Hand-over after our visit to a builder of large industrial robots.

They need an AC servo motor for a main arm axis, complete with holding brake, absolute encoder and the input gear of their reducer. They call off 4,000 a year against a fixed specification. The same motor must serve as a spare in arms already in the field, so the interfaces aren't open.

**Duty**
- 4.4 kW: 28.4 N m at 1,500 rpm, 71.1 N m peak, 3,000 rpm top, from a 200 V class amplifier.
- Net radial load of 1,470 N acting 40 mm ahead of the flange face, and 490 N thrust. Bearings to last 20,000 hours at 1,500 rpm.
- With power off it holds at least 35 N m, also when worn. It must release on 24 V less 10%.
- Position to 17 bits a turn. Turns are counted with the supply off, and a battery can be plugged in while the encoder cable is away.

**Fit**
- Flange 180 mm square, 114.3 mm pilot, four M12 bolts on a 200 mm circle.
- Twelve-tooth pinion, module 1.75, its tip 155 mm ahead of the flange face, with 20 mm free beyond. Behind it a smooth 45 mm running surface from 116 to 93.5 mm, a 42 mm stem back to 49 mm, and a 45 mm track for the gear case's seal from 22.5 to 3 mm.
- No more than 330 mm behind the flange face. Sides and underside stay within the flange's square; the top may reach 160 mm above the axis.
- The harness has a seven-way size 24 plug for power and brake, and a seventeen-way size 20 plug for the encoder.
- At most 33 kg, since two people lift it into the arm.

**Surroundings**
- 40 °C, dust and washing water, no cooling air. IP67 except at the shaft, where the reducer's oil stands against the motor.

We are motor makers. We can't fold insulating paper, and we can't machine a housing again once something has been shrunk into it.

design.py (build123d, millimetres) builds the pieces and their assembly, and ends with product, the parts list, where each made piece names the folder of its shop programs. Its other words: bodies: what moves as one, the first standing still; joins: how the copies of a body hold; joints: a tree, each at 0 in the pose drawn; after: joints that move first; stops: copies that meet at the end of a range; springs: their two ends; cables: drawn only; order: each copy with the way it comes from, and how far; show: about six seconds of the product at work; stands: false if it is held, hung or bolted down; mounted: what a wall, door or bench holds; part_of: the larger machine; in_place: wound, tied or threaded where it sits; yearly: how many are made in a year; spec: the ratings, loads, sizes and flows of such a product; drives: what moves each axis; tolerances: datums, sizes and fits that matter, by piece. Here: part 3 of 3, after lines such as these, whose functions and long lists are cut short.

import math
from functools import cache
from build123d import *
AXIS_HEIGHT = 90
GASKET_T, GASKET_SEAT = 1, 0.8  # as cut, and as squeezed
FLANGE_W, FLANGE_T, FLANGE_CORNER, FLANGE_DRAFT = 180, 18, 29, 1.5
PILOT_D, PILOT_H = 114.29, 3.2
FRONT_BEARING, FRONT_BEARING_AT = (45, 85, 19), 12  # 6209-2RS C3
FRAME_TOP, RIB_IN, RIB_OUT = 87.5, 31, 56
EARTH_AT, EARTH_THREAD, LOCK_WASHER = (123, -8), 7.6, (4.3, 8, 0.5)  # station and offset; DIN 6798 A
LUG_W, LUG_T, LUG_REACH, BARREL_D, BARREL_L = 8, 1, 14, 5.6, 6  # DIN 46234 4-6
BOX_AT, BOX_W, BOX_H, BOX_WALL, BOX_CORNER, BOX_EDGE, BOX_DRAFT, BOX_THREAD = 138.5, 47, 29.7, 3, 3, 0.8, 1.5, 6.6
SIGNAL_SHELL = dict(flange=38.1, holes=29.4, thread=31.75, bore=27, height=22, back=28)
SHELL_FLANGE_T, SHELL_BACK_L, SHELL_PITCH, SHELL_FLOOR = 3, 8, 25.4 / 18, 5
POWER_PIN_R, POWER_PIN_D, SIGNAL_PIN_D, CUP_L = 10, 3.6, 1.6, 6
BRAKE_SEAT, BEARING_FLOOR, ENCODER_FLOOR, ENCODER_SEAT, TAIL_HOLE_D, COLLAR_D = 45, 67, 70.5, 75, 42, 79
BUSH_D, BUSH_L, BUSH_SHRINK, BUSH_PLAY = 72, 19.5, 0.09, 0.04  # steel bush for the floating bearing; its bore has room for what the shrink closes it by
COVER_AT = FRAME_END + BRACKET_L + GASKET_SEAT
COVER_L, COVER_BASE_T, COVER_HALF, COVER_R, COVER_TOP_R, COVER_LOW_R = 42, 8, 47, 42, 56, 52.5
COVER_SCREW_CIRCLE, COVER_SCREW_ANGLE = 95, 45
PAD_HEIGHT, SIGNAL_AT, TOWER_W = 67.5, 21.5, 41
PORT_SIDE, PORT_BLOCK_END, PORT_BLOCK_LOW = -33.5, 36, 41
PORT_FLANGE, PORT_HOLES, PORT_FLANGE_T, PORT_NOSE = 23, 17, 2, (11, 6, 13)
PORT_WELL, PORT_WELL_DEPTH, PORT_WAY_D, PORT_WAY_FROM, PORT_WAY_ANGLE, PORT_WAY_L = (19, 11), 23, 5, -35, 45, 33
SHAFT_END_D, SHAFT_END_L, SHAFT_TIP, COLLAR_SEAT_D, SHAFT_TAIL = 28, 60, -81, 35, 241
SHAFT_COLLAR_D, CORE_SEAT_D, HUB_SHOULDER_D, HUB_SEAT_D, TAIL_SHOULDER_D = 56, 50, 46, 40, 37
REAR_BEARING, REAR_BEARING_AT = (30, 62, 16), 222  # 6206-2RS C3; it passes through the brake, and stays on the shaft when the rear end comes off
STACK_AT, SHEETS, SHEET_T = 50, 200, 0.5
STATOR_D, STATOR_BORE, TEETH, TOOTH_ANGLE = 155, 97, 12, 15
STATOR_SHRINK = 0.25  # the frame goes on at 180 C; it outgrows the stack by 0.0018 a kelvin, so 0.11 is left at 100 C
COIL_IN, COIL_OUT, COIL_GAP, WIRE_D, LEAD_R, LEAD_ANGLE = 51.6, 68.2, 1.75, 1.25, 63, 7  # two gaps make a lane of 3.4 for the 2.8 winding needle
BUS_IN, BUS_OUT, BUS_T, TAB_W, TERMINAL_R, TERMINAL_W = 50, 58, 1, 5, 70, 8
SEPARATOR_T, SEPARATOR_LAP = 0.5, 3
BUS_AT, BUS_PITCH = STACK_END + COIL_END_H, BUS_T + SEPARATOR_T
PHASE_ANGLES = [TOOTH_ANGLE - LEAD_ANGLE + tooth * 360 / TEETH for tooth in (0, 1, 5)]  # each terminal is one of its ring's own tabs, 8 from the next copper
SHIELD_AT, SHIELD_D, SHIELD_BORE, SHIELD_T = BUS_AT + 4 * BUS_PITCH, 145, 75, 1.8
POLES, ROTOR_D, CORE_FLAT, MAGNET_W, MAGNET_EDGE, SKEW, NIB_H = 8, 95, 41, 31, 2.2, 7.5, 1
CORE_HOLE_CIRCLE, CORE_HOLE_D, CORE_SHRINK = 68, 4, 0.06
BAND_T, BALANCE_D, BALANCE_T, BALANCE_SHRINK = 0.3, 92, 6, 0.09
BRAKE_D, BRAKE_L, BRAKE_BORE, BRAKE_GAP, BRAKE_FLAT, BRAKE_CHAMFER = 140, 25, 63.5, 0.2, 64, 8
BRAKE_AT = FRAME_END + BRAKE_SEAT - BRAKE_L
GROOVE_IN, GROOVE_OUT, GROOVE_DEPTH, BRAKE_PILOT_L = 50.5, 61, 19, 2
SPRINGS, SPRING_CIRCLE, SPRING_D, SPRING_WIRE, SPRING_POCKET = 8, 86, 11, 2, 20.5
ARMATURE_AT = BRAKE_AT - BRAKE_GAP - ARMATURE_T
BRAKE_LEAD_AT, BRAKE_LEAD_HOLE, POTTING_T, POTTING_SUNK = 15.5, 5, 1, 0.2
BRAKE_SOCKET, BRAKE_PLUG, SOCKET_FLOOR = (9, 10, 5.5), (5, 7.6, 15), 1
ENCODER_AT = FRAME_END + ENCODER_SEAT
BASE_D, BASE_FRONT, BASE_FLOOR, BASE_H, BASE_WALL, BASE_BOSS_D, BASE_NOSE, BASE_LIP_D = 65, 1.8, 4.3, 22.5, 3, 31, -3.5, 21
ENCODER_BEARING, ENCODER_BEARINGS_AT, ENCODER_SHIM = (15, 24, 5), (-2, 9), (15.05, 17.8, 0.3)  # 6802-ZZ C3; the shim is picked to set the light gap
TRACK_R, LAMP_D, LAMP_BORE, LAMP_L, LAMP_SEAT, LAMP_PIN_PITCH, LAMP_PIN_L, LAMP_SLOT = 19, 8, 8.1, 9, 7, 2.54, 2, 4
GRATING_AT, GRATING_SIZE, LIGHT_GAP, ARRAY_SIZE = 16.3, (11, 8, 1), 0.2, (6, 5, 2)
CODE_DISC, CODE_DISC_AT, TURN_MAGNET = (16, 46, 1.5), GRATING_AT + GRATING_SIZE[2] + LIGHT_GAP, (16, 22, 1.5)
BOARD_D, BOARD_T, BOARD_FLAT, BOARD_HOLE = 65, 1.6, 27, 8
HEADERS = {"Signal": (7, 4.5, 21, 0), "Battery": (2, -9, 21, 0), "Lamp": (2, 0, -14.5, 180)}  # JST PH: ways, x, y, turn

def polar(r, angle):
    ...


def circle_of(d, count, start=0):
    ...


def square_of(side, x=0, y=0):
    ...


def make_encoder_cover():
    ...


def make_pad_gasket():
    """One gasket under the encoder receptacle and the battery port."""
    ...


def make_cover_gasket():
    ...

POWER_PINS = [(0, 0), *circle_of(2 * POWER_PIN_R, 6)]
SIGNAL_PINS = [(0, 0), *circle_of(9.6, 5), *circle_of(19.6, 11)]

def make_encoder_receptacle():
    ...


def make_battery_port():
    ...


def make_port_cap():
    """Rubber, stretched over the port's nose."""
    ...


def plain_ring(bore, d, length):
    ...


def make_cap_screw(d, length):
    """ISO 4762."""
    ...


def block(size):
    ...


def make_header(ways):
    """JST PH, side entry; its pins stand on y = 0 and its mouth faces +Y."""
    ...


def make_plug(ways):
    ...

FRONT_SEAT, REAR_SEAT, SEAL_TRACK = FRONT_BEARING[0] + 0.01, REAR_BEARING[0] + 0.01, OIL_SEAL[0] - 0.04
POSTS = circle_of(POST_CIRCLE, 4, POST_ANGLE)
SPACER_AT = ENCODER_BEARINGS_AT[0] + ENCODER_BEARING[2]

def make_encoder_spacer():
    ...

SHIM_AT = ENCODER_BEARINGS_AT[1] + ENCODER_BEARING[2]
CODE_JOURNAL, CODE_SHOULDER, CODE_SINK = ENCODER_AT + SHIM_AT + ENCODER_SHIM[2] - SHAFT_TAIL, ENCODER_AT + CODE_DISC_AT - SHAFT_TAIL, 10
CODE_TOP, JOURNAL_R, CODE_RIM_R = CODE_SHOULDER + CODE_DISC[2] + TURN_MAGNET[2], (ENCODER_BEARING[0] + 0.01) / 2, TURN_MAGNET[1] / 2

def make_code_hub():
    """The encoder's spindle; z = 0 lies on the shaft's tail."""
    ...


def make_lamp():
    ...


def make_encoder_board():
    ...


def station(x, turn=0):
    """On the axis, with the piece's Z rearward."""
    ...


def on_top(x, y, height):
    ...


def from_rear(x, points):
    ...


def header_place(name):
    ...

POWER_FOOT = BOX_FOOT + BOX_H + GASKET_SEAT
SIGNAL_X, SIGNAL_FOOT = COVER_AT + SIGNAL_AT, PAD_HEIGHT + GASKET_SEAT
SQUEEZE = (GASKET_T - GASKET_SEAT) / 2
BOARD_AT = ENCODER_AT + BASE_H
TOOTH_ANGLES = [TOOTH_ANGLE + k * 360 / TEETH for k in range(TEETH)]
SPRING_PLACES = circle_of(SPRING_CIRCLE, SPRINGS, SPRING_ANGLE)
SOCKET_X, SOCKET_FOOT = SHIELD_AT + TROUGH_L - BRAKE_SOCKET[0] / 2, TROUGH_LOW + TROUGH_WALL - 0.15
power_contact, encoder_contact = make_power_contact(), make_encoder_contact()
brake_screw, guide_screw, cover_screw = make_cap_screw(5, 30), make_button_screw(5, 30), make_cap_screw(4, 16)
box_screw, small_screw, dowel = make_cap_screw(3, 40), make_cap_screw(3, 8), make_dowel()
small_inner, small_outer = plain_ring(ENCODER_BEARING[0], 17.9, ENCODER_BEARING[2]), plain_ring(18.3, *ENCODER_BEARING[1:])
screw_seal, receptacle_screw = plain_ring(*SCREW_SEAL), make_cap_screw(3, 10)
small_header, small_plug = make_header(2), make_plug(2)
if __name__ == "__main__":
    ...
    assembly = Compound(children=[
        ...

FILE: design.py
        *[station(ENCODER_AT + z) * small_inner for z in ENCODER_BEARINGS_AT],  # Encoder bearing inner ring
        *[station(ENCODER_AT + z) * small_outer for z in ENCODER_BEARINGS_AT],  # Encoder bearing outer ring
        station(ENCODER_AT + SPACER_AT) * make_encoder_spacer(),  # Encoder spacer-1
        station(ENCODER_AT + SHIM_AT) * plain_ring(*ENCODER_SHIM),  # Encoder shim-1
        station(ENCODER_AT + LAMP_SEAT) * Pos(0, -TRACK_R) * make_lamp(),  # Encoder lamp-1
        station(SHAFT_TAIL) * make_code_hub(),  # Code hub-1
        station(ENCODER_AT + CODE_DISC_AT) * plain_ring(*CODE_DISC),  # Code disc-1
        station(ENCODER_AT + CODE_DISC_AT + CODE_DISC[2]) * plain_ring(*TURN_MAGNET),  # Turn magnet-1
        station(SHAFT_TAIL + CODE_TOP - CODE_SINK) * make_cap_screw(4, 35),  # Hub screw-1
        station(BOARD_AT) * make_encoder_board(),  # Encoder board-1
        station(BOARD_AT - ARRAY_SIZE[2]) * Pos(0, -TRACK_R) * block(ARRAY_SIZE),  # Photodiode array-1
        station(ENCODER_AT + GRATING_AT) * Pos(0, -TRACK_R) * block(GRATING_SIZE),  # Grating-1
        header_place("Signal") * make_header(HEADERS["Signal"][0]),  # Signal header-1
        header_place("Signal") * make_plug(HEADERS["Signal"][0]),  # Signal plug-1
        header_place("Battery") * small_header,  # Battery header-1
        header_place("Battery") * small_plug,  # Battery plug-1
        header_place("Lamp") * small_header,  # Lamp header-1
        header_place("Lamp") * small_plug,  # Lamp plug-1
        *[place * small_screw for place in from_rear(BOARD_AT + BOARD_T, POSTS)],  # Board screw

        station(COVER_AT - GASKET_SEAT - SQUEEZE) * make_cover_gasket(),  # Cover gasket-1
        station(COVER_AT) * make_encoder_cover(),  # Encoder cover-1
        *[place * cover_screw for place in from_rear(COVER_AT + COVER_BASE_T, circle_of(COVER_SCREW_CIRCLE, 4, COVER_SCREW_ANGLE))],  # Cover screw
        on_top(SIGNAL_X, 0, PAD_HEIGHT - SQUEEZE) * make_pad_gasket(),  # Pad gasket-1
        on_top(SIGNAL_X, 0, SIGNAL_FOOT) * make_encoder_receptacle(),  # Encoder receptacle-1
        *[on_top(SIGNAL_X + x, y, SIGNAL_FOOT) * encoder_contact for x, y in SIGNAL_PINS],  # Encoder contact
        *[on_top(x, y, SIGNAL_FOOT + SHELL_FLANGE_T) * receptacle_screw for x, y in square_of(SIGNAL_SHELL["holes"], SIGNAL_X)],  # Receptacle screw
        on_top(SIGNAL_X, PORT_SIDE, SIGNAL_FOOT) * make_battery_port(),  # Battery port-1
        *[on_top(x, y, SIGNAL_FOOT + PORT_FLANGE_T) * small_screw for x, y in square_of(PORT_HOLES, SIGNAL_X, PORT_SIDE)],  # Port screw
        on_top(SIGNAL_X, PORT_SIDE, SIGNAL_FOOT + PORT_FLANGE_T) * make_port_cap(),  # Port cap-1
    ])


# ---------------------------------------------------------------- product

FRONT, REAR, ABOVE, FAR = [-1, 0, 0], [1, 0, 0], [0, 0, 1], [0, 1, 0]
POWER_LEAD, BRAKE_LEAD, ENCODER_LEAD = 3.4, 1.3, 1.1
SIGNAL_WAYS = (14, 15, 16, 6, 7, 8, 9)  # the receptacle's contacts, in the order of the plug's ways
LOOP_DOWN, LOOP_UP, LOOP_LOW = BOARD_AT + 12.5, BOARD_AT + 21.5, -12


def copies(name, count, first=1):
    return [f"{name}-{k}" for k in range(first, first + count)]


def made(folder, material, finish, **more):
    return {"folder": folder, "material": material, "finish": finish, **more}


def bought(name, finish, material=None, grams=None, **more):
    return {"bought": name, "finish": finish, **({"material": material, "grams": grams} if material else {}), **more}


def fit(d, z, size):
    """The tolerance of a diameter about the piece's axis."""
    return {"features": [{"at": [0, 0, z], "d": d, "size": size}]}


def put(names, way, travel=40):
    return {"put": [names] if isinstance(names, str) else names, "from": way, "travel": travel}


def stacked(sheets):
    return [{"put": sheets[:1]}, *[put(sheet, REAR, 2) for sheet in sheets[1:]]]


def at(x, y, height, heading=None):
    """A point of a lead, by station, side and height over the axis."""
    return ["stator", [x, y, AXIS_HEIGHT + height], *([heading] if heading else [])]


def round_at(x, r, angle, way=0):
    """A point of a lead that runs round the coil ends."""
    return at(x, *polar(r, angle), [0, *polar(1, angle + 90 * way)] if way else None)


def lead(d, colour, *points):
    return {"d": d, "finish": f"{colour} plastic", "through": list(points)}


def power_cup(k, heading):
    return at(BOX_AT + POWER_PINS[k][0], POWER_PINS[k][1], POWER_FOOT - SHELL_BACK_L - CUP_L, heading)


def terminal(k, way):
    r, x = TERMINAL_R - 1.5, max(BUS_AT + k * BUS_PITCH + SEPARATOR_T + BUS_T / 2, BUS_AT + POWER_LEAD / 2)
    return round_at(x, r, PHASE_ANGLES[k] + way * math.degrees(TERMINAL_W / 2 / r), way)


def brake_pigtail(side):
    """From the coil to its plug; it is long enough to lay the plug outside the lid's well while the rear end goes on."""
    x, y, top = BRAKE_AT + BRAKE_LEAD_AT, side * 0.9, SOCKET_FOOT + SOCKET_FLOOR + BRAKE_PLUG[2]
    return [at(x, y, GROOVE_OUT - 0.1, ABOVE), at(x, y, BRAKE_FLAT + 1, ABOVE), at(x, side * 8, top - 1, ABOVE), at(x - 5, side * 7, top + 4.3, [-1, -side * 0.4, 0]),
            at(SOCKET_X + 4.3, side * 2, top + 4.3, FRONT), at(SOCKET_X, side * 2, top, DOWN)]


def lamp_lead(side):
    """From the lamp's pin through the slot in its boss, and up the base's wall, where it is tacked down, past the board's flat."""
    x, wall = ENCODER_AT + LAMP_SEAT - LAMP_PIN_L, BASE_WALL + 0.8 - BASE_D / 2
    return [at(x, side * LAMP_PIN_PITCH / 2, -TRACK_R, DOWN), at(x, side * 0.8, wall + 4, DOWN), at(x + 4, side, wall, REAR), at(BOARD_AT - 0.5, side, wall, REAR),
            [*plug_mouth("Lamp", side)[:2], ABOVE]]


def plug_mouth(name, aside=0):
    _, x, y, turn = HEADERS[name]
    way = 1 if turn == 0 else -1
    return at(BOARD_AT + BOARD_T + 2.4, x + aside, y + way * 8.25, [0, 0, way])


def service_loop(name, aside):
    """Slack behind the board, so that the cover comes far enough off to reach the plug."""
    mouth = plug_mouth(name, aside)
    _, y, z = mouth[1]
    top, middle = z - AXIS_HEIGHT, (LOOP_DOWN + LOOP_UP) / 2
    return [mouth, at(LOOP_DOWN - 4.5, y, top + 4.5, REAR), at(LOOP_DOWN, y, top, DOWN), at(LOOP_DOWN, y, LOOP_LOW, DOWN), at(middle, y, LOOP_LOW - 4.5, REAR), at(LOOP_UP, y, LOOP_LOW, ABOVE)]


def signal_cup(k):
    return at(SIGNAL_X + SIGNAL_PINS[k][0], SIGNAL_PINS[k][1], SIGNAL_FOOT - SHELL_BACK_L - CUP_L, ABOVE)


def port_way(depth, aside):
    y, height = polar(depth, -PORT_WAY_ANGLE)
    return at(SIGNAL_X + aside, PORT_WAY_FROM + y, PAD_HEIGHT + height, [0, -y, -height])


STATOR_SHEETS, ROTOR_SHEETS = copies("Stator lamination", SHEETS), copies("Rotor lamination", SHEETS)
COILS, MAGNETS = copies("Coil", TEETH), copies("Magnet", 2 * POLES)
BUS_RINGS = [*copies("Phase ring", 3), "Star ring-1"]
PHASE_OF_COIL = [next(k for k, turn in enumerate(PHASE_ANGLES) if (angle - LEAD_ANGLE - turn) % 90 == 0) for angle in TOOTH_ANGLES]
DOWN, SOCKET_HEIGHT = [0, 0, -1], SOCKET_FOOT + BRAKE_SOCKET[2] / 2

product = {
    "name": "AC servo motor, 4.4 kW, with brake, absolute encoder and input gear",
    "yearly": 4000,
    "pieces": {
        "Frame": made("frame", "aluminium 6063-T6", "black paint"),
        "Flange": made("flange", "aluminium A356", "aluminium"),
        "Seal ring": made("seal_ring", "aluminium A380", "aluminium"),
        "Bearing retainer": made("bearing_retainer", "structural steel S355", "zinc steel"),
        "Rear bracket": made("rear_bracket", "aluminium A380", "black paint"),
        "Bearing bush": made("bearing_bush", "steel C45", "steel"),
        "Encoder cover": made("encoder_cover", "aluminium A380", "black paint"),
        "Connector box": made("connector_box", "aluminium A380", "black paint"),
        "Lid": made("lid", "steel DC01", "black paint"),
        "Rating label": made("rating_label", "PET", "white plastic"),
        "Port cap": made("port_cap", "rubber NBR", "black rubber"),
        **{f"{name} gasket": made(f"{name.lower()}_gasket", "rubber NBR", "black rubber") for name in ("Lid", "Box", "Power", "Pad", "Cover")},
        "Stator lamination": made("stator_lamination", "electrical steel M400-50A", "steel"),
        "Slot liner": made("slot_liner", "PPSU", "white plastic"),
        "Slot wedge": made("slot_wedge", "PPS-GF40", "#e6dfc8 plastic"),
        "Tooth insulator": made("tooth_insulator", "PPS-GF40", "#e6dfc8 plastic"),
        "Winding shield": made("winding_shield", "PPS-GF40", "#e6dfc8 plastic"),
        "Phase ring": made("phase_ring", "copper", "copper"),
        "Star ring": made("star_ring", "copper", "copper"),
        "Ring separator": made("ring_separator", "PPSU", "white plastic"),
        "Shaft": made("shaft", "steel C45", "steel"),
        "Rotor lamination": made("rotor_lamination", "electrical steel M400-50A", "steel"),
        "Balance ring": made("balance_ring", "brass C360", "brass"),
        "Input gear": made("input_gear", "case-hardening steel 16MnCr5", "steel"),
        "Gear ring": made("gear_ring", "bearing steel 100Cr6", "steel"),
        "Seal collar": made("seal_collar", "steel C45", "chrome"),
        "Brake body": made("brake_body", "mild steel S235", "zinc steel"),
        "Armature": made("armature", "mild steel S235", "steel"),
        "End plate": made("end_plate", "mild steel S235", "steel"),
        "Brake disc": made("brake_disc", "structural steel S355", "steel"),
        "Brake hub": made("brake_hub", "steel C45", "blackened steel"),
        "Brake spacer": made("brake_spacer", "free-cutting steel 11SMnPb30", "steel"),
        "Brake spring": made("brake_spring", "spring steel", "steel"),
        "Encoder base": made("encoder_base", "aluminium A380", "aluminium"),
        "Plate spring": made("plate_spring", "stainless spring steel 301", "steel", flexible=True),
        "Encoder spacer": made("encoder_spacer", "free-cutting steel 11SMnPb30", "steel"),
        "Code hub": made("code_hub", "stainless steel 303", "steel"),
        "Encoder board": made("encoder_board", "FR4", "green plastic"),
        "Coil": bought("enamelled copper wire 1.25, class F, 55 turns", "copper", "copper", 165),
        "Brake coil": bought("self-bonding enamelled copper wire 0.5, 640 turns in 20 nested layers, 24 V 29 W", "copper", "copper", 390),
        "Brake potting": bought("epoxy potting resin, class F", "black plastic", "epoxy", 4),
        "Brake lining": bought("resin-bonded holding-brake lining 120 x 98 x 1.5, ground, static friction 0.38 or more", "#5b4a38 plastic", "phenolic laminate", 11),
        "Magnet": bought("NdFeB N38SH crowned magnet 50 x 31 x 6.5, nickel plated", "nickel", "NdFeB", 59),
        "Magnet band": bought("glass-epoxy banding tape", "#c9c08a plastic", "glass fibre", 17),
        "Front bearing inner ring": bought("ball bearing 6209-2RS C3 45 x 85 x 19", "steel", "bearing steel 100Cr6", 190),
        "Front bearing outer ring": bought("ball bearing 6209-2RS C3 45 x 85 x 19", "steel", "bearing steel 100Cr6", 230),
        "Rear bearing inner ring": bought("ball bearing 6206-2RS C3 30 x 62 x 16", "steel", "bearing steel 100Cr6", 90),
        "Rear bearing outer ring": bought("ball bearing 6206-2RS C3 30 x 62 x 16", "steel", "bearing steel 100Cr6", 110),

        **{f"Encoder bearing {ring} ring": bought("ball bearing 6802-ZZ C3 15 x 24 x 5", "steel", "bearing steel 100Cr6", grams) for ring, grams in (("inner", 3), ("outer", 4))},
        "Encoder shim": bought("precision shim ring 15 x 18, 0.1 to 0.5 in steps of 0.05", "steel", "stainless steel 304", 0.2),
        "Wave washer": bought("wave spring washer 61 x 51 x 0.5, five waves, 3.5 free, 200 N at 2", "blackened steel", "spring steel", 4, flexible=True),
        "Bearing circlip": bought("circlip DIN 471 45 x 1.75", "blackened steel", "spring steel", 7, flexible=True),
        "Hub circlip": bought("circlip DIN 471 40 x 1.75", "blackened steel", "spring steel", 6, flexible=True),
        "Gear key": bought("parallel key DIN 6885 A 8 x 7 x 50", "steel", "steel C45", 21),
        "Rotor key": bought("parallel key DIN 6885 A 10 x 8 x 90", "steel", "steel C45", 55),
        "Hub key": bought("parallel key DIN 6885 A 12 x 8 x 20", "steel", "steel C45", 13),
        "Oil seal": bought("oil seal DIN 3760 A 45 x 62 x 8, FKM", "#4a2c1c plastic", "rubber FKM", 16),
        "Flange O-ring": bought("ORING 150x2", "black rubber"),
        "Bracket O-ring": bought("ORING 152x2", "black rubber"),
        "Seal ring O-ring": bought("ORING 107x2", "black rubber"),
        "Power receptacle": bought("receptacle MS3102A24-10P, 7 x 46 A 500 V", "#3d3b34 paint", "aluminium", 48),
        "Power contact": bought("receptacle MS3102A24-10P, 7 x 46 A 500 V", "silver", "brass", 3.5),
        "Encoder receptacle": bought("receptacle MS3102A20-29P, 17 x 13 A", "#55533f paint", "aluminium", 33),
        "Encoder contact": bought("receptacle MS3102A20-29P, 17 x 13 A", "silver", "brass", 0.6),
        "Battery port": bought("two-pin polarised flanged panel socket, 3 A", "#55533f paint", "aluminium", 4),
        "Earth lug": bought("ring terminal DIN 46234 4-6", "tin", "copper", 1.5),
        "Earth washer": bought("serrated lock washer DIN 6798 A 4.3", "zinc steel", "spring steel", 0.2),
        "Stator pin": bought("spring pin ISO 8752 6 x 12", "blackened steel", "spring steel", 1.6),
        "Brake socket": bought("two-way keyed right-angle wire socket, 5 A", "white plastic", "PA6", 0.6),
        "Brake plug": bought("two-way keyed latching wire plug, 5 A", "white plastic", "PA6", 0.7),
        "Signal header": bought("JST S7B-PH-K header", "white plastic", "PA6", 0.6),
        "Signal plug": bought("JST PHR-7 plug", "white plastic", "PA6", 0.4),
        **{f"{name} header": bought("JST S2B-PH-K header", "white plastic", "PA6", 0.2) for name in ("Battery", "Lamp")},
        **{f"{name} plug": bought("JST PHR-2 plug", "white plastic", "PA6", 0.1) for name in ("Battery", "Lamp")},
        "Encoder lamp": bought("collimated infrared LED 850 nm, 20 mA, 0.03 W", "nickel", "brass", 1),
        "Code disc": bought("chrome-on-glass absolute code disc 46 x 16 x 1.5, 17 bit", "clear", "glass", 5.5),
        "Grating": bought("chrome-on-glass index grating 11 x 8 x 1", "clear", "glass", 0.2),
        "Photodiode array": bought("photodiode array with 17-bit interpolator, clear DFN-8 6 x 5, 3.3 V", "black plastic", "epoxy", 0.1),
        "Turn magnet": bought("ferrite ring magnet 22 x 16 x 1.5, two poles on its face", "dark grey plastic", "ferrite", 1.3),
        "Seal washer": bought("bonded seal M8, 8.7 x 16 x 1", "steel", "steel", 1.1),
        "Centre washer": bought("conical spring washer DIN 6796 M8", "steel", "spring steel", 3.1),
        "Screw seal": bought("bonded seal M4, 4.5 x 7 x 1", "steel", "steel", 0.2),
        "Plain washer": bought("washer ISO 7092 M8", "zinc steel", "steel", 1.5),
        "Spring washer": bought("spring washer DIN 7980 M8", "zinc steel", "spring steel", 1.1),
        "Dowel": bought("ISO2338 4x10", "steel"),
        # a metric screw without a lock washer goes in with thread locker
        "Centre bolt": bought("ISO4762 M8x90", "steel"),
        "Frame screw": bought("ISO4762 M8x30", "blackened steel"),
        "Bracket bolt": bought("ISO4762 M8x65", "zinc steel"),
        "Seal ring screw": bought("ISO4762 M4x12", "blackened steel"),
        "Retainer screw": bought("ISO10642 M4x12", "blackened steel"),
        "Hub screw": bought("ISO4762 M4x35", "blackened steel"),
        "Brake screw": bought("ISO4762 M5x30", "blackened steel"),
        "Guide screw": bought("ISO7380 M5x30", "blackened steel"),
        "Cover screw": bought("ISO4762 M4x16", "zinc steel"),
        "Earth screw": bought("ISO4762 M4x8", "zinc steel"),
        "Box screw": bought("ISO4762 M3x40", "zinc steel"),
        **{f"{name} screw": bought("ISO4762 M3x8", "zinc steel") for name in ("Lid", "Board", "Port")},
        "Receptacle screw": bought("ISO4762 M3x10", "zinc steel"),
        "Base screw": bought("ISO7380 M3x6", "zinc steel"),
        "Foot screw": bought("ISO4762 M3x5", "zinc steel"),
    },
    "tolerances": {
        "Flange": fit(PILOT_D, -PILOT_H / 2, [-0.015, 0.01]),  # the standard pilot, 114.3 +0/-0.025
        # shrink and press fits that keep their grip in a hot motor
        "Shaft": {"features": [*fit(FRONT_SEAT, FRONT_BEARING_AT + FRONT_BEARING[2] / 2, [-0.008, 0.003])["features"],  # 45 k5
                               *fit(REAR_SEAT, REAR_BEARING_AT + REAR_BEARING[2] / 2, [-0.008, 0.001])["features"]]},  # 30 k5
        "Stator lamination": fit(STATOR_D + STATOR_SHRINK, SHEET_T / 2, [-0.06, 0.06]),
        "Rotor lamination": fit(CORE_SEAT_D - CORE_SHRINK, SHEET_T / 2, [-0.04, 0.04]),
        "Balance ring": fit(CORE_SEAT_D - BALANCE_SHRINK, BALANCE_T / 2, "JS7"),
        "Rear bracket": fit(BUSH_D, BEARING_FLOOR - BUSH_L / 2, "H7"),
        "Bearing bush": fit(BUSH_D + BUSH_SHRINK, BUSH_L / 2, [0, 0.03]),
    },
    "bodies": {
        "stator": ["Frame-1"],
        "rotor": ["Shaft-1", "Rotor key-1", *copies("Balance ring", 2), *ROTOR_SHEETS, *MAGNETS, "Magnet band-1", "Front bearing inner ring-1", "Bearing circlip-1",
                  "Rear bearing inner ring-1", "Gear key-1", "Seal collar-1", "Input gear-1", "Gear ring-1", "Seal washer-1", "Centre washer-1", "Centre bolt-1", "Hub key-1", "Brake hub-1",
                  "Hub circlip-1", "Brake disc-1", *copies("Brake lining", 2), "Code hub-1", *copies("Encoder bearing inner ring", 2), "Encoder shim-1",
                  "Code disc-1", "Turn magnet-1", "Hub screw-1"],  # the lined disc also floats along its hub, by half the brake's gap
        "armature": ["Armature-1"],
    },
    "joins": [
        *[[a, b, "glue"] for sheets in (STATOR_SHEETS, ROTOR_SHEETS) for a, b in zip(sheets, sheets[1:])],  # bonding varnish, baked under pressure
        *[[sheet, "Frame-1", "press"] for sheet in STATOR_SHEETS],  # shrunk on: at 100 C it still grips with 3 MPa, or 1,700 N m
        ["Stator pin-1", "Frame-1", "press"],
        *[[sheet, "Shaft-1", "press"] for sheet in ROTOR_SHEETS],  # the bonded stack goes on warm
        *[[f"Tooth insulator-{2 * k + end + 1}", STATOR_SHEETS[-end], "glue"] for k in range(TEETH) for end in (0, 1)],  # impregnating resin
        *[[f"Slot liner-{k}", f"Coil-{k}", "glue"] for k in range(1, TEETH + 1)],
        *[[f"Slot wedge-{k}", f"Slot liner-{k}", "glue"] for k in range(1, TEETH + 1)],
        *[[f"Coil-{k}", f"Tooth insulator-{2 * k}", "tie"] for k in range(1, TEETH + 1)],
        ["Ring separator-1", "Coil-1", "glue"],  # the resin holds it to all twelve coils
        *[[ring, layer, "glue"] for k, ring in enumerate(BUS_RINGS) for layer in (*copies("Ring separator", 4), "Winding shield-1")[k:k + 2]],
        ["Brake socket-1", "Winding shield-1", "glue"],
        *[[coil, ring, "solder"] for coil, phase in zip(COILS, PHASE_OF_COIL) for ring in (BUS_RINGS[phase], BUS_RINGS[-1])],
        *[[magnet, ROTOR_SHEETS[SHEETS // 4 + k // POLES * SHEETS // 2], "glue"] for k, magnet in enumerate(MAGNETS)],  # each is bonded to every sheet under it
        ["Magnet band-1", "Magnet-1", "tie"],  # wound over all the magnets and cured
        *[[name, "Shaft-1", "press"] for name in (*copies("Balance ring", 2), "Front bearing inner ring-1", "Rear bearing inner ring-1")],
        *[[name, "Frame-1", "press"] for name in copies("Dowel", 2)],
        ["Input gear-1", "Shaft-1", "press"],
        ["Gear ring-1", "Input gear-1", "press"],
        ["Bearing bush-1", "Rear bracket-1", "press"],
        ["Oil seal-1", "Seal ring-1", "press"],
        ["Port cap-1", "Battery port-1", "press"],
        ["Rating label-1", "Frame-1", "glue"],
        *[[name, "Brake disc-1", "glue"] for name in copies("Brake lining", 2)],
        *[[name, "Brake body-1", "glue"] for name in ("Brake coil-1", "Brake potting-1")],
        *[[name, "Code hub-1", "press"] for name in copies("Encoder bearing inner ring", 2)],  # the front one is pressed up to a preload of 20 N
        *[[name, "Encoder base-1", "glue"] for name in copies("Encoder bearing outer ring", 2)],
        ["Code disc-1", "Code hub-1", "glue"],
        ["Turn magnet-1", "Code disc-1", "glue"],
        ["Encoder lamp-1", "Encoder base-1", "glue"],
        ["Grating-1", "Encoder base-1", "glue"],
        *[[name, "Encoder board-1", "solder"] for name in ("Photodiode array-1", "Signal header-1", "Battery header-1", "Lamp header-1")],
        *[[f"{name} plug-1", f"{name} header-1", "press"] for name in HEADERS],  # held by contacts and detent ribs
        ["Brake plug-1", "Brake socket-1", "press"],  # held by contacts and latch
    ],
    "joints": [
        {"name": "shaft", "type": "hinge", "on": "stator", "moves": "rotor", "at": [0, 0, AXIS_HEIGHT], "axis": REAR, "after": {"brake": BRAKE_GAP}},
        {"name": "brake", "type": "slide", "on": "stator", "moves": "armature", "at": [ARMATURE_AT, 0, AXIS_HEIGHT], "axis": REAR, "range": [0, BRAKE_GAP]},
    ],
    "stops": [{"joint": "brake", "at": 0, "between": ["Armature-1", "Brake lining-2"]}, {"joint": "brake", "at": BRAKE_GAP, "between": ["Armature-1", "Brake body-1"]}],
    # 1,430 N of springs hold 59 N m on two faces at 54.7 mm and a friction of 0.38, and still 43 N m at 0.28. Hot and on 21.6 V the coil has 480 ampere-turns
    # and lifts the armature across 0.33, which leaves 0.13 for wear; the spacers are faced to the measured disc and armature, which sets the new gap
    "springs": [{"copy": f"Brake spring-{k}", "from": ["armature", [BRAKE_AT - BRAKE_GAP, y, AXIS_HEIGHT + z]], "to": ["stator", [BRAKE_AT + SPRING_POCKET, y, AXIS_HEIGHT + z]]}
                for k, (y, z) in enumerate(SPRING_PLACES, 1)],
    "drives": [
        {"joint": "shaft", "by": ["Coil-1", "Magnet-1"], "rated": 28.4, "peak": 71.1, "speed": 18000, "brake": True},
    ],
    # Motor rail: three phases from the cabinet's amplifier, 200 V, 32.8 A rated and 84 A for 3 s, through power contacts 3, 2 and 7 and
    #   AWG 10 ETFE leads, laced to the coil ends, to the phase rings; four coils lie in parallel between each phase ring and the star ring.
    # Earth: contact 6 to its own screw on the frame; box, flange and bracket bear on the frame with bare metal.
    # Brake rail: 24 V, 1.2 A from the cabinet's brake relay, through power contacts 4 and 5, the shield's trough, and socket and plug under the lid to the brake coil.
    # Encoder rail: 5 V, 0.1 A from the amplifier, with its RS-485 pair, battery pair and shield, in seven leads to the signal plug.
    #   The board feeds the lamp (3.3 V, 20 mA) through the lamp plug, and a TVS array guards the pair at its plug.
    #   The shield goes to the frame through the board's plated mounting hole, the encoder's base and the plate spring.
    # Backup rail: 3.6 V, 10 uA from the robot's battery, or from one on the battery port through the battery plug; each cell has its own diode and 1k resistor.
    # Fuses, overload trip and stop circuit are in the cabinet; a stop opens the motor and brake rails, and the springs hold the shaft.
    "cables": [
        lead(POWER_LEAD, "red", terminal(0, 1), round_at(163.8, 71.8, 22), round_at(159.5, 74.5, 36), round_at(155.5, 74.5, 54), round_at(154, 73, 77, 1), at(152.5, 6.5, 84, [-0.25, 0, 1]), power_cup(2, ABOVE)),
        lead(POWER_LEAD, "white", terminal(1, 1), round_at(164, 71, 52), round_at(161.3, 73.8, 65), round_at(157.5, 73.5, 82), at(150, -2.5, 86.5, [-0.3, -0.1, 1]), power_cup(1, ABOVE)),
        lead(POWER_LEAD, "blue", terminal(2, -1), round_at(164.3, 70.8, 143), round_at(160, 75, 129), round_at(154, 73, 103, -1), at(152.5, -6.5, 84, [-0.25, 0, 1]), power_cup(6, ABOVE)),
        lead(POWER_LEAD, "green", at(EARTH_AT[0], EARTH_AT[1] + LUG_REACH, FRAME_TOP + BARREL_D / 2, FAR), at(134, 17, 90.5, REAR), at(145, 6, 91.5, [0, -1, 0.1]), power_cup(5, [-0.3, -0.2, 1])),
        *[lead(BRAKE_LEAD, "yellow", power_cup(k, DOWN), at(x, y + 4, 90, [0.45, -0.3, -1]), at(146, y, 80.5, [1, 0, -0.3]), at(158, y, 74.5, [1, 0, -0.5]),
               at(SHIELD_AT + 2, y + 1, SOCKET_HEIGHT, REAR), at(SOCKET_X - BRAKE_SOCKET[0] / 2, y + 3.4, SOCKET_HEIGHT, REAR)) for k, x, y in ((3, 138, -2.6), (4, 140, -4.2))],
        *[lead(BRAKE_LEAD, "yellow", *brake_pigtail(side)) for side in (-1, 1)],
        *[lead(ENCODER_LEAD, "grey", *service_loop("Signal", 2 * k), at(LOOP_UP, 1.6 * k, 25, ABOVE), signal_cup(pin)) for k, pin in enumerate(SIGNAL_WAYS, -3)],
        *[lead(ENCODER_LEAD, colour, *service_loop("Battery", k), at(SIGNAL_X + 5 + k, -10 + k, 28, [-0.2, 0, 1]), port_way(PORT_WAY_L - 3, k), port_way(13, k),
               at(SIGNAL_X + 2 * k, PORT_SIDE, SIGNAL_FOOT - 4, [0, -0.6, 1])) for k, colour in ((-1, "black"), (1, "red"))],
        *[lead(ENCODER_LEAD, "black", *lamp_lead(side)) for side in (-1, 1)],
    ],
    "order": [
        {"group": "stator", "steps": [
            *stacked(STATOR_SHEETS),
            put(copies("Slot liner", TEETH), REAR, 110),
            put(copies("Tooth insulator", 2 * TEETH)[::2], FRONT, 10),
            put(copies("Tooth insulator", 2 * TEETH)[1::2], REAR, 10),
            {"put": COILS, "in_place": "wound"},
            put(copies("Slot wedge", TEETH), REAR, 125),
            *[put(name, REAR, 15) for k, ring in enumerate(BUS_RINGS, 1) for name in (f"Ring separator-{k}", ring)]]},  # then dipped in class F resin, rings and all
        {"group": "rotor", "steps": [
            {"put": ["Shaft-1"]},
            put("Balance ring-1", REAR, 205),
            put(["Rotor key-1", "Hub key-1"], FAR),
            {"group": "rotor core", "steps": stacked(ROTOR_SHEETS)},
            put("@rotor core", REAR, 200),
            put("Balance ring-2", REAR, 100),
            *[put([MAGNETS[row * POLES + k]], [0, *polar(1, k * 360 / POLES + SKEW * (0.5 - row))], 10) for row in (0, 1) for k in range(POLES)],
            {"put": ["Magnet band-1"], "in_place": "wound"},
            put("Brake hub-1", REAR, 85),
            put("Hub circlip-1", REAR, 60),
            put(["Rear bearing inner ring-1", "Rear bearing outer ring-1"], REAR, 30),
            {"group": "flange", "steps": [
                {"put": ["Flange-1"]},
                put("Flange O-ring-1", REAR, 15),
                put(["Front bearing inner ring-1", "Front bearing outer ring-1"], REAR, 25),
                put("Bearing retainer-1", REAR, 10),
                put(copies("Retainer screw", 4), REAR, 20)]},
            put("@flange", FRONT, 120),  # pressed on by the inner ring, with a sleeve through the flange's throat
            put("Bearing circlip-1", FRONT, 100),
            {"group": "seal ring", "steps": [{"put": ["Seal ring-1"]}, put("Seal ring O-ring-1", FRONT, 10), put("Oil seal-1", FRONT, 15)]},
            put("@seal ring", FRONT, 95),
            put(copies("Screw seal", 4), FRONT, 10),
            put(copies("Seal ring screw", 4), FRONT, 45),
            put("Seal collar-1", FRONT, 85),
            put("Gear key-1", FAR, 15),
            {"group": "input gear", "steps": [{"put": ["Input gear-1"]}, put("Gear ring-1", FRONT, 70)]},
            put("@input gear", FRONT, 65),  # warmed to 120 C and pressed home with the shaft's bare tail on the anvil, so that no load passes through the bearings
            put("Seal washer-1", FRONT),
            put("Centre washer-1", FRONT),
            put("Centre bolt-1", FRONT, 110)]},
        {"group": "brake", "steps": [  # a unit, set and tested on the bench; a mandrel centres the disc, its holes over the screws' sinks, until the springs clamp it
            {"put": ["Brake body-1"]},
            put("Brake coil-1", FRONT, 25),
            {"put": ["Brake potting-1"], "in_place": "poured"},
            put(copies("Brake spring", SPRINGS), FRONT, 30),
            put("Armature-1", FRONT),
            put(copies("Brake spacer", 3), FRONT),
            {"group": "lined disc", "steps": [{"put": ["Brake disc-1"]}, put("Brake lining-1", FRONT, 5), put("Brake lining-2", REAR, 5)]},
            put("@lined disc", FRONT),
            put("End plate-1", FRONT),
            put(copies("Guide screw", 3), FRONT, 45)]},
        {"group": "rear end", "steps": [
            {"put": ["Rear bracket-1"]},
            put("Bearing bush-1", FRONT, 80),
            put("Bracket O-ring-1", FRONT, 10),
            put("Wave washer-1", FRONT, 85),  # stuck in with grease
            put("@brake", FRONT, 60),  # its leads are drawn up through the lid's well
            put(copies("Brake screw", 4), FRONT, 70)]},
        {"put": ["Frame-1"]},
        put("@stator", REAR, 145),
        put("Stator pin-1", ABOVE),
        # the receptacle comes with its leads and the brake socket on: the earth lug is screwed down with the box held aside;
        # the phase leads are soldered from the open rear, and their joints sleeved and coated with resin
        put(["Earth lug-1", "Box gasket-1"], ABOVE),
        put("Earth washer-1", ABOVE),
        put("Earth screw-1", ABOVE),
        put("Connector box-1", ABOVE),
        put("Power gasket-1", ABOVE),
        put(["Power receptacle-1", *copies("Power contact", len(POWER_PINS))], ABOVE),
        put(copies("Box screw", 4), ABOVE, 50),
        put("Winding shield-1", REAR, 20),
        put("Brake socket-1", ABOVE, 10),
        put("Dowel-1", FRONT, 10),
        put("Dowel-2", REAR, 10),
        put("@rotor", FRONT, 235),
        put(copies("Frame screw", 4), FRONT, 45),
        # slid on by hand, brake applied: the bearing passes disc and magnet and enters its bush 17 before home; the shaft is then turned until the hub's cone drops into the disc
        put("@rear end", REAR, 85),
        put(copies("Plain washer", 4), REAR),
        put(copies("Spring washer", 4), REAR),
        put(copies("Bracket bolt", 4), REAR, 75),
        put("Brake plug-1", ABOVE, 25),
        put("Lid gasket-1", ABOVE),
        put("Lid-1", ABOVE),
        put(copies("Lid screw", 4), ABOVE),
        {"group": "encoder", "steps": [  # a unit, set and calibrated on the bench
            {"put": ["Encoder base-1"]},
            put("Encoder lamp-1", REAR, 25),
            put("Grating-1", REAR, 15),
            {"group": "spindle", "steps": [
                {"put": ["Code hub-1"]},
                put("Encoder shim-1", FRONT, 35),
                put(["Encoder bearing inner ring-2", "Encoder bearing outer ring-2"], FRONT, 35),
                put("Encoder spacer-1", FRONT, 30),
                put(["Encoder bearing inner ring-1", "Encoder bearing outer ring-1"], FRONT, 25)]},
            put("@spindle", REAR, 45),
            put("Code disc-1", REAR, 10),  # its track is centred under a microscope while the spindle turns in its bearings
            put("Turn magnet-1", REAR, 10),
            {"group": "board", "steps": [{"put": ["Encoder board-1"]}, put("Photodiode array-1", FRONT, 10), put([f"{name} header-1" for name in HEADERS], REAR, 10)]},
            put("@board", REAR, 15),
            put(copies("Board screw", 4), REAR, 15),
            {"put": ["Lamp plug-1"], "path": [[0, 0, -6], [20, 0, 0]]},
            put("Plate spring-1", FRONT, 20),
            put(copies("Base screw", 2), FRONT, 15)]},
        put("@encoder", REAR),
        put("Hub screw-1", REAR, 60),
        put(copies("Foot screw", 2), REAR),  # the electrical zero is then stored in the board's controller
        put(["Signal plug-1", "Battery plug-1"], ABOVE, 6),
        put("Cover gasket-1", REAR),
        {"group": "cover", "steps": [
            {"put": ["Encoder cover-1"]},
            put("Pad gasket-1", ABOVE),
            put(["Encoder receptacle-1", *copies("Encoder contact", len(SIGNAL_PINS))], ABOVE),
            put("Battery port-1", ABOVE),
            put([*copies("Receptacle screw", 4), *copies("Port screw", 4)], ABOVE)]},
        put("@cover", REAR),
        put(copies("Cover screw", 4), REAR, 55),
        put(["Port cap-1", "Rating label-1"], ABOVE),
    ],
    "show": [
        {"move": {"brake": BRAKE_GAP}, "seconds": 0.4},
        {"move": {"shaft": 720}, "seconds": 2.4},
        {"move": {"shaft": 630}, "seconds": 0.8},
        {"move": {"shaft": 0}, "seconds": 2},
        {"move": {"brake": 0}, "seconds": 0.4},
    ],
    "mounted": ["Flange-1"],
    "stands": False,
    "part_of": "industrial robot",
    "spec": {
        "size": [466, FLANGE_W, 232],
        "grams": 29500,
        "volts": 200,
        "watts": 4400,
        "ip": 67,  # except at the shaft
        "mates": [["Flange-1", "PCD 200"]],
        "loads": [{"joint": "shaft", "newton_metres": 71.1}, {"on": "Shaft-1", "newtons": 1470, "way": DOWN, "at": [SHAFT_TIP / 2, 0, AXIS_HEIGHT]},
                  {"on": "Shaft-1", "newtons": 490, "way": REAR, "at": [SHAFT_TIP, 0, AXIS_HEIGHT]}],
    },
}
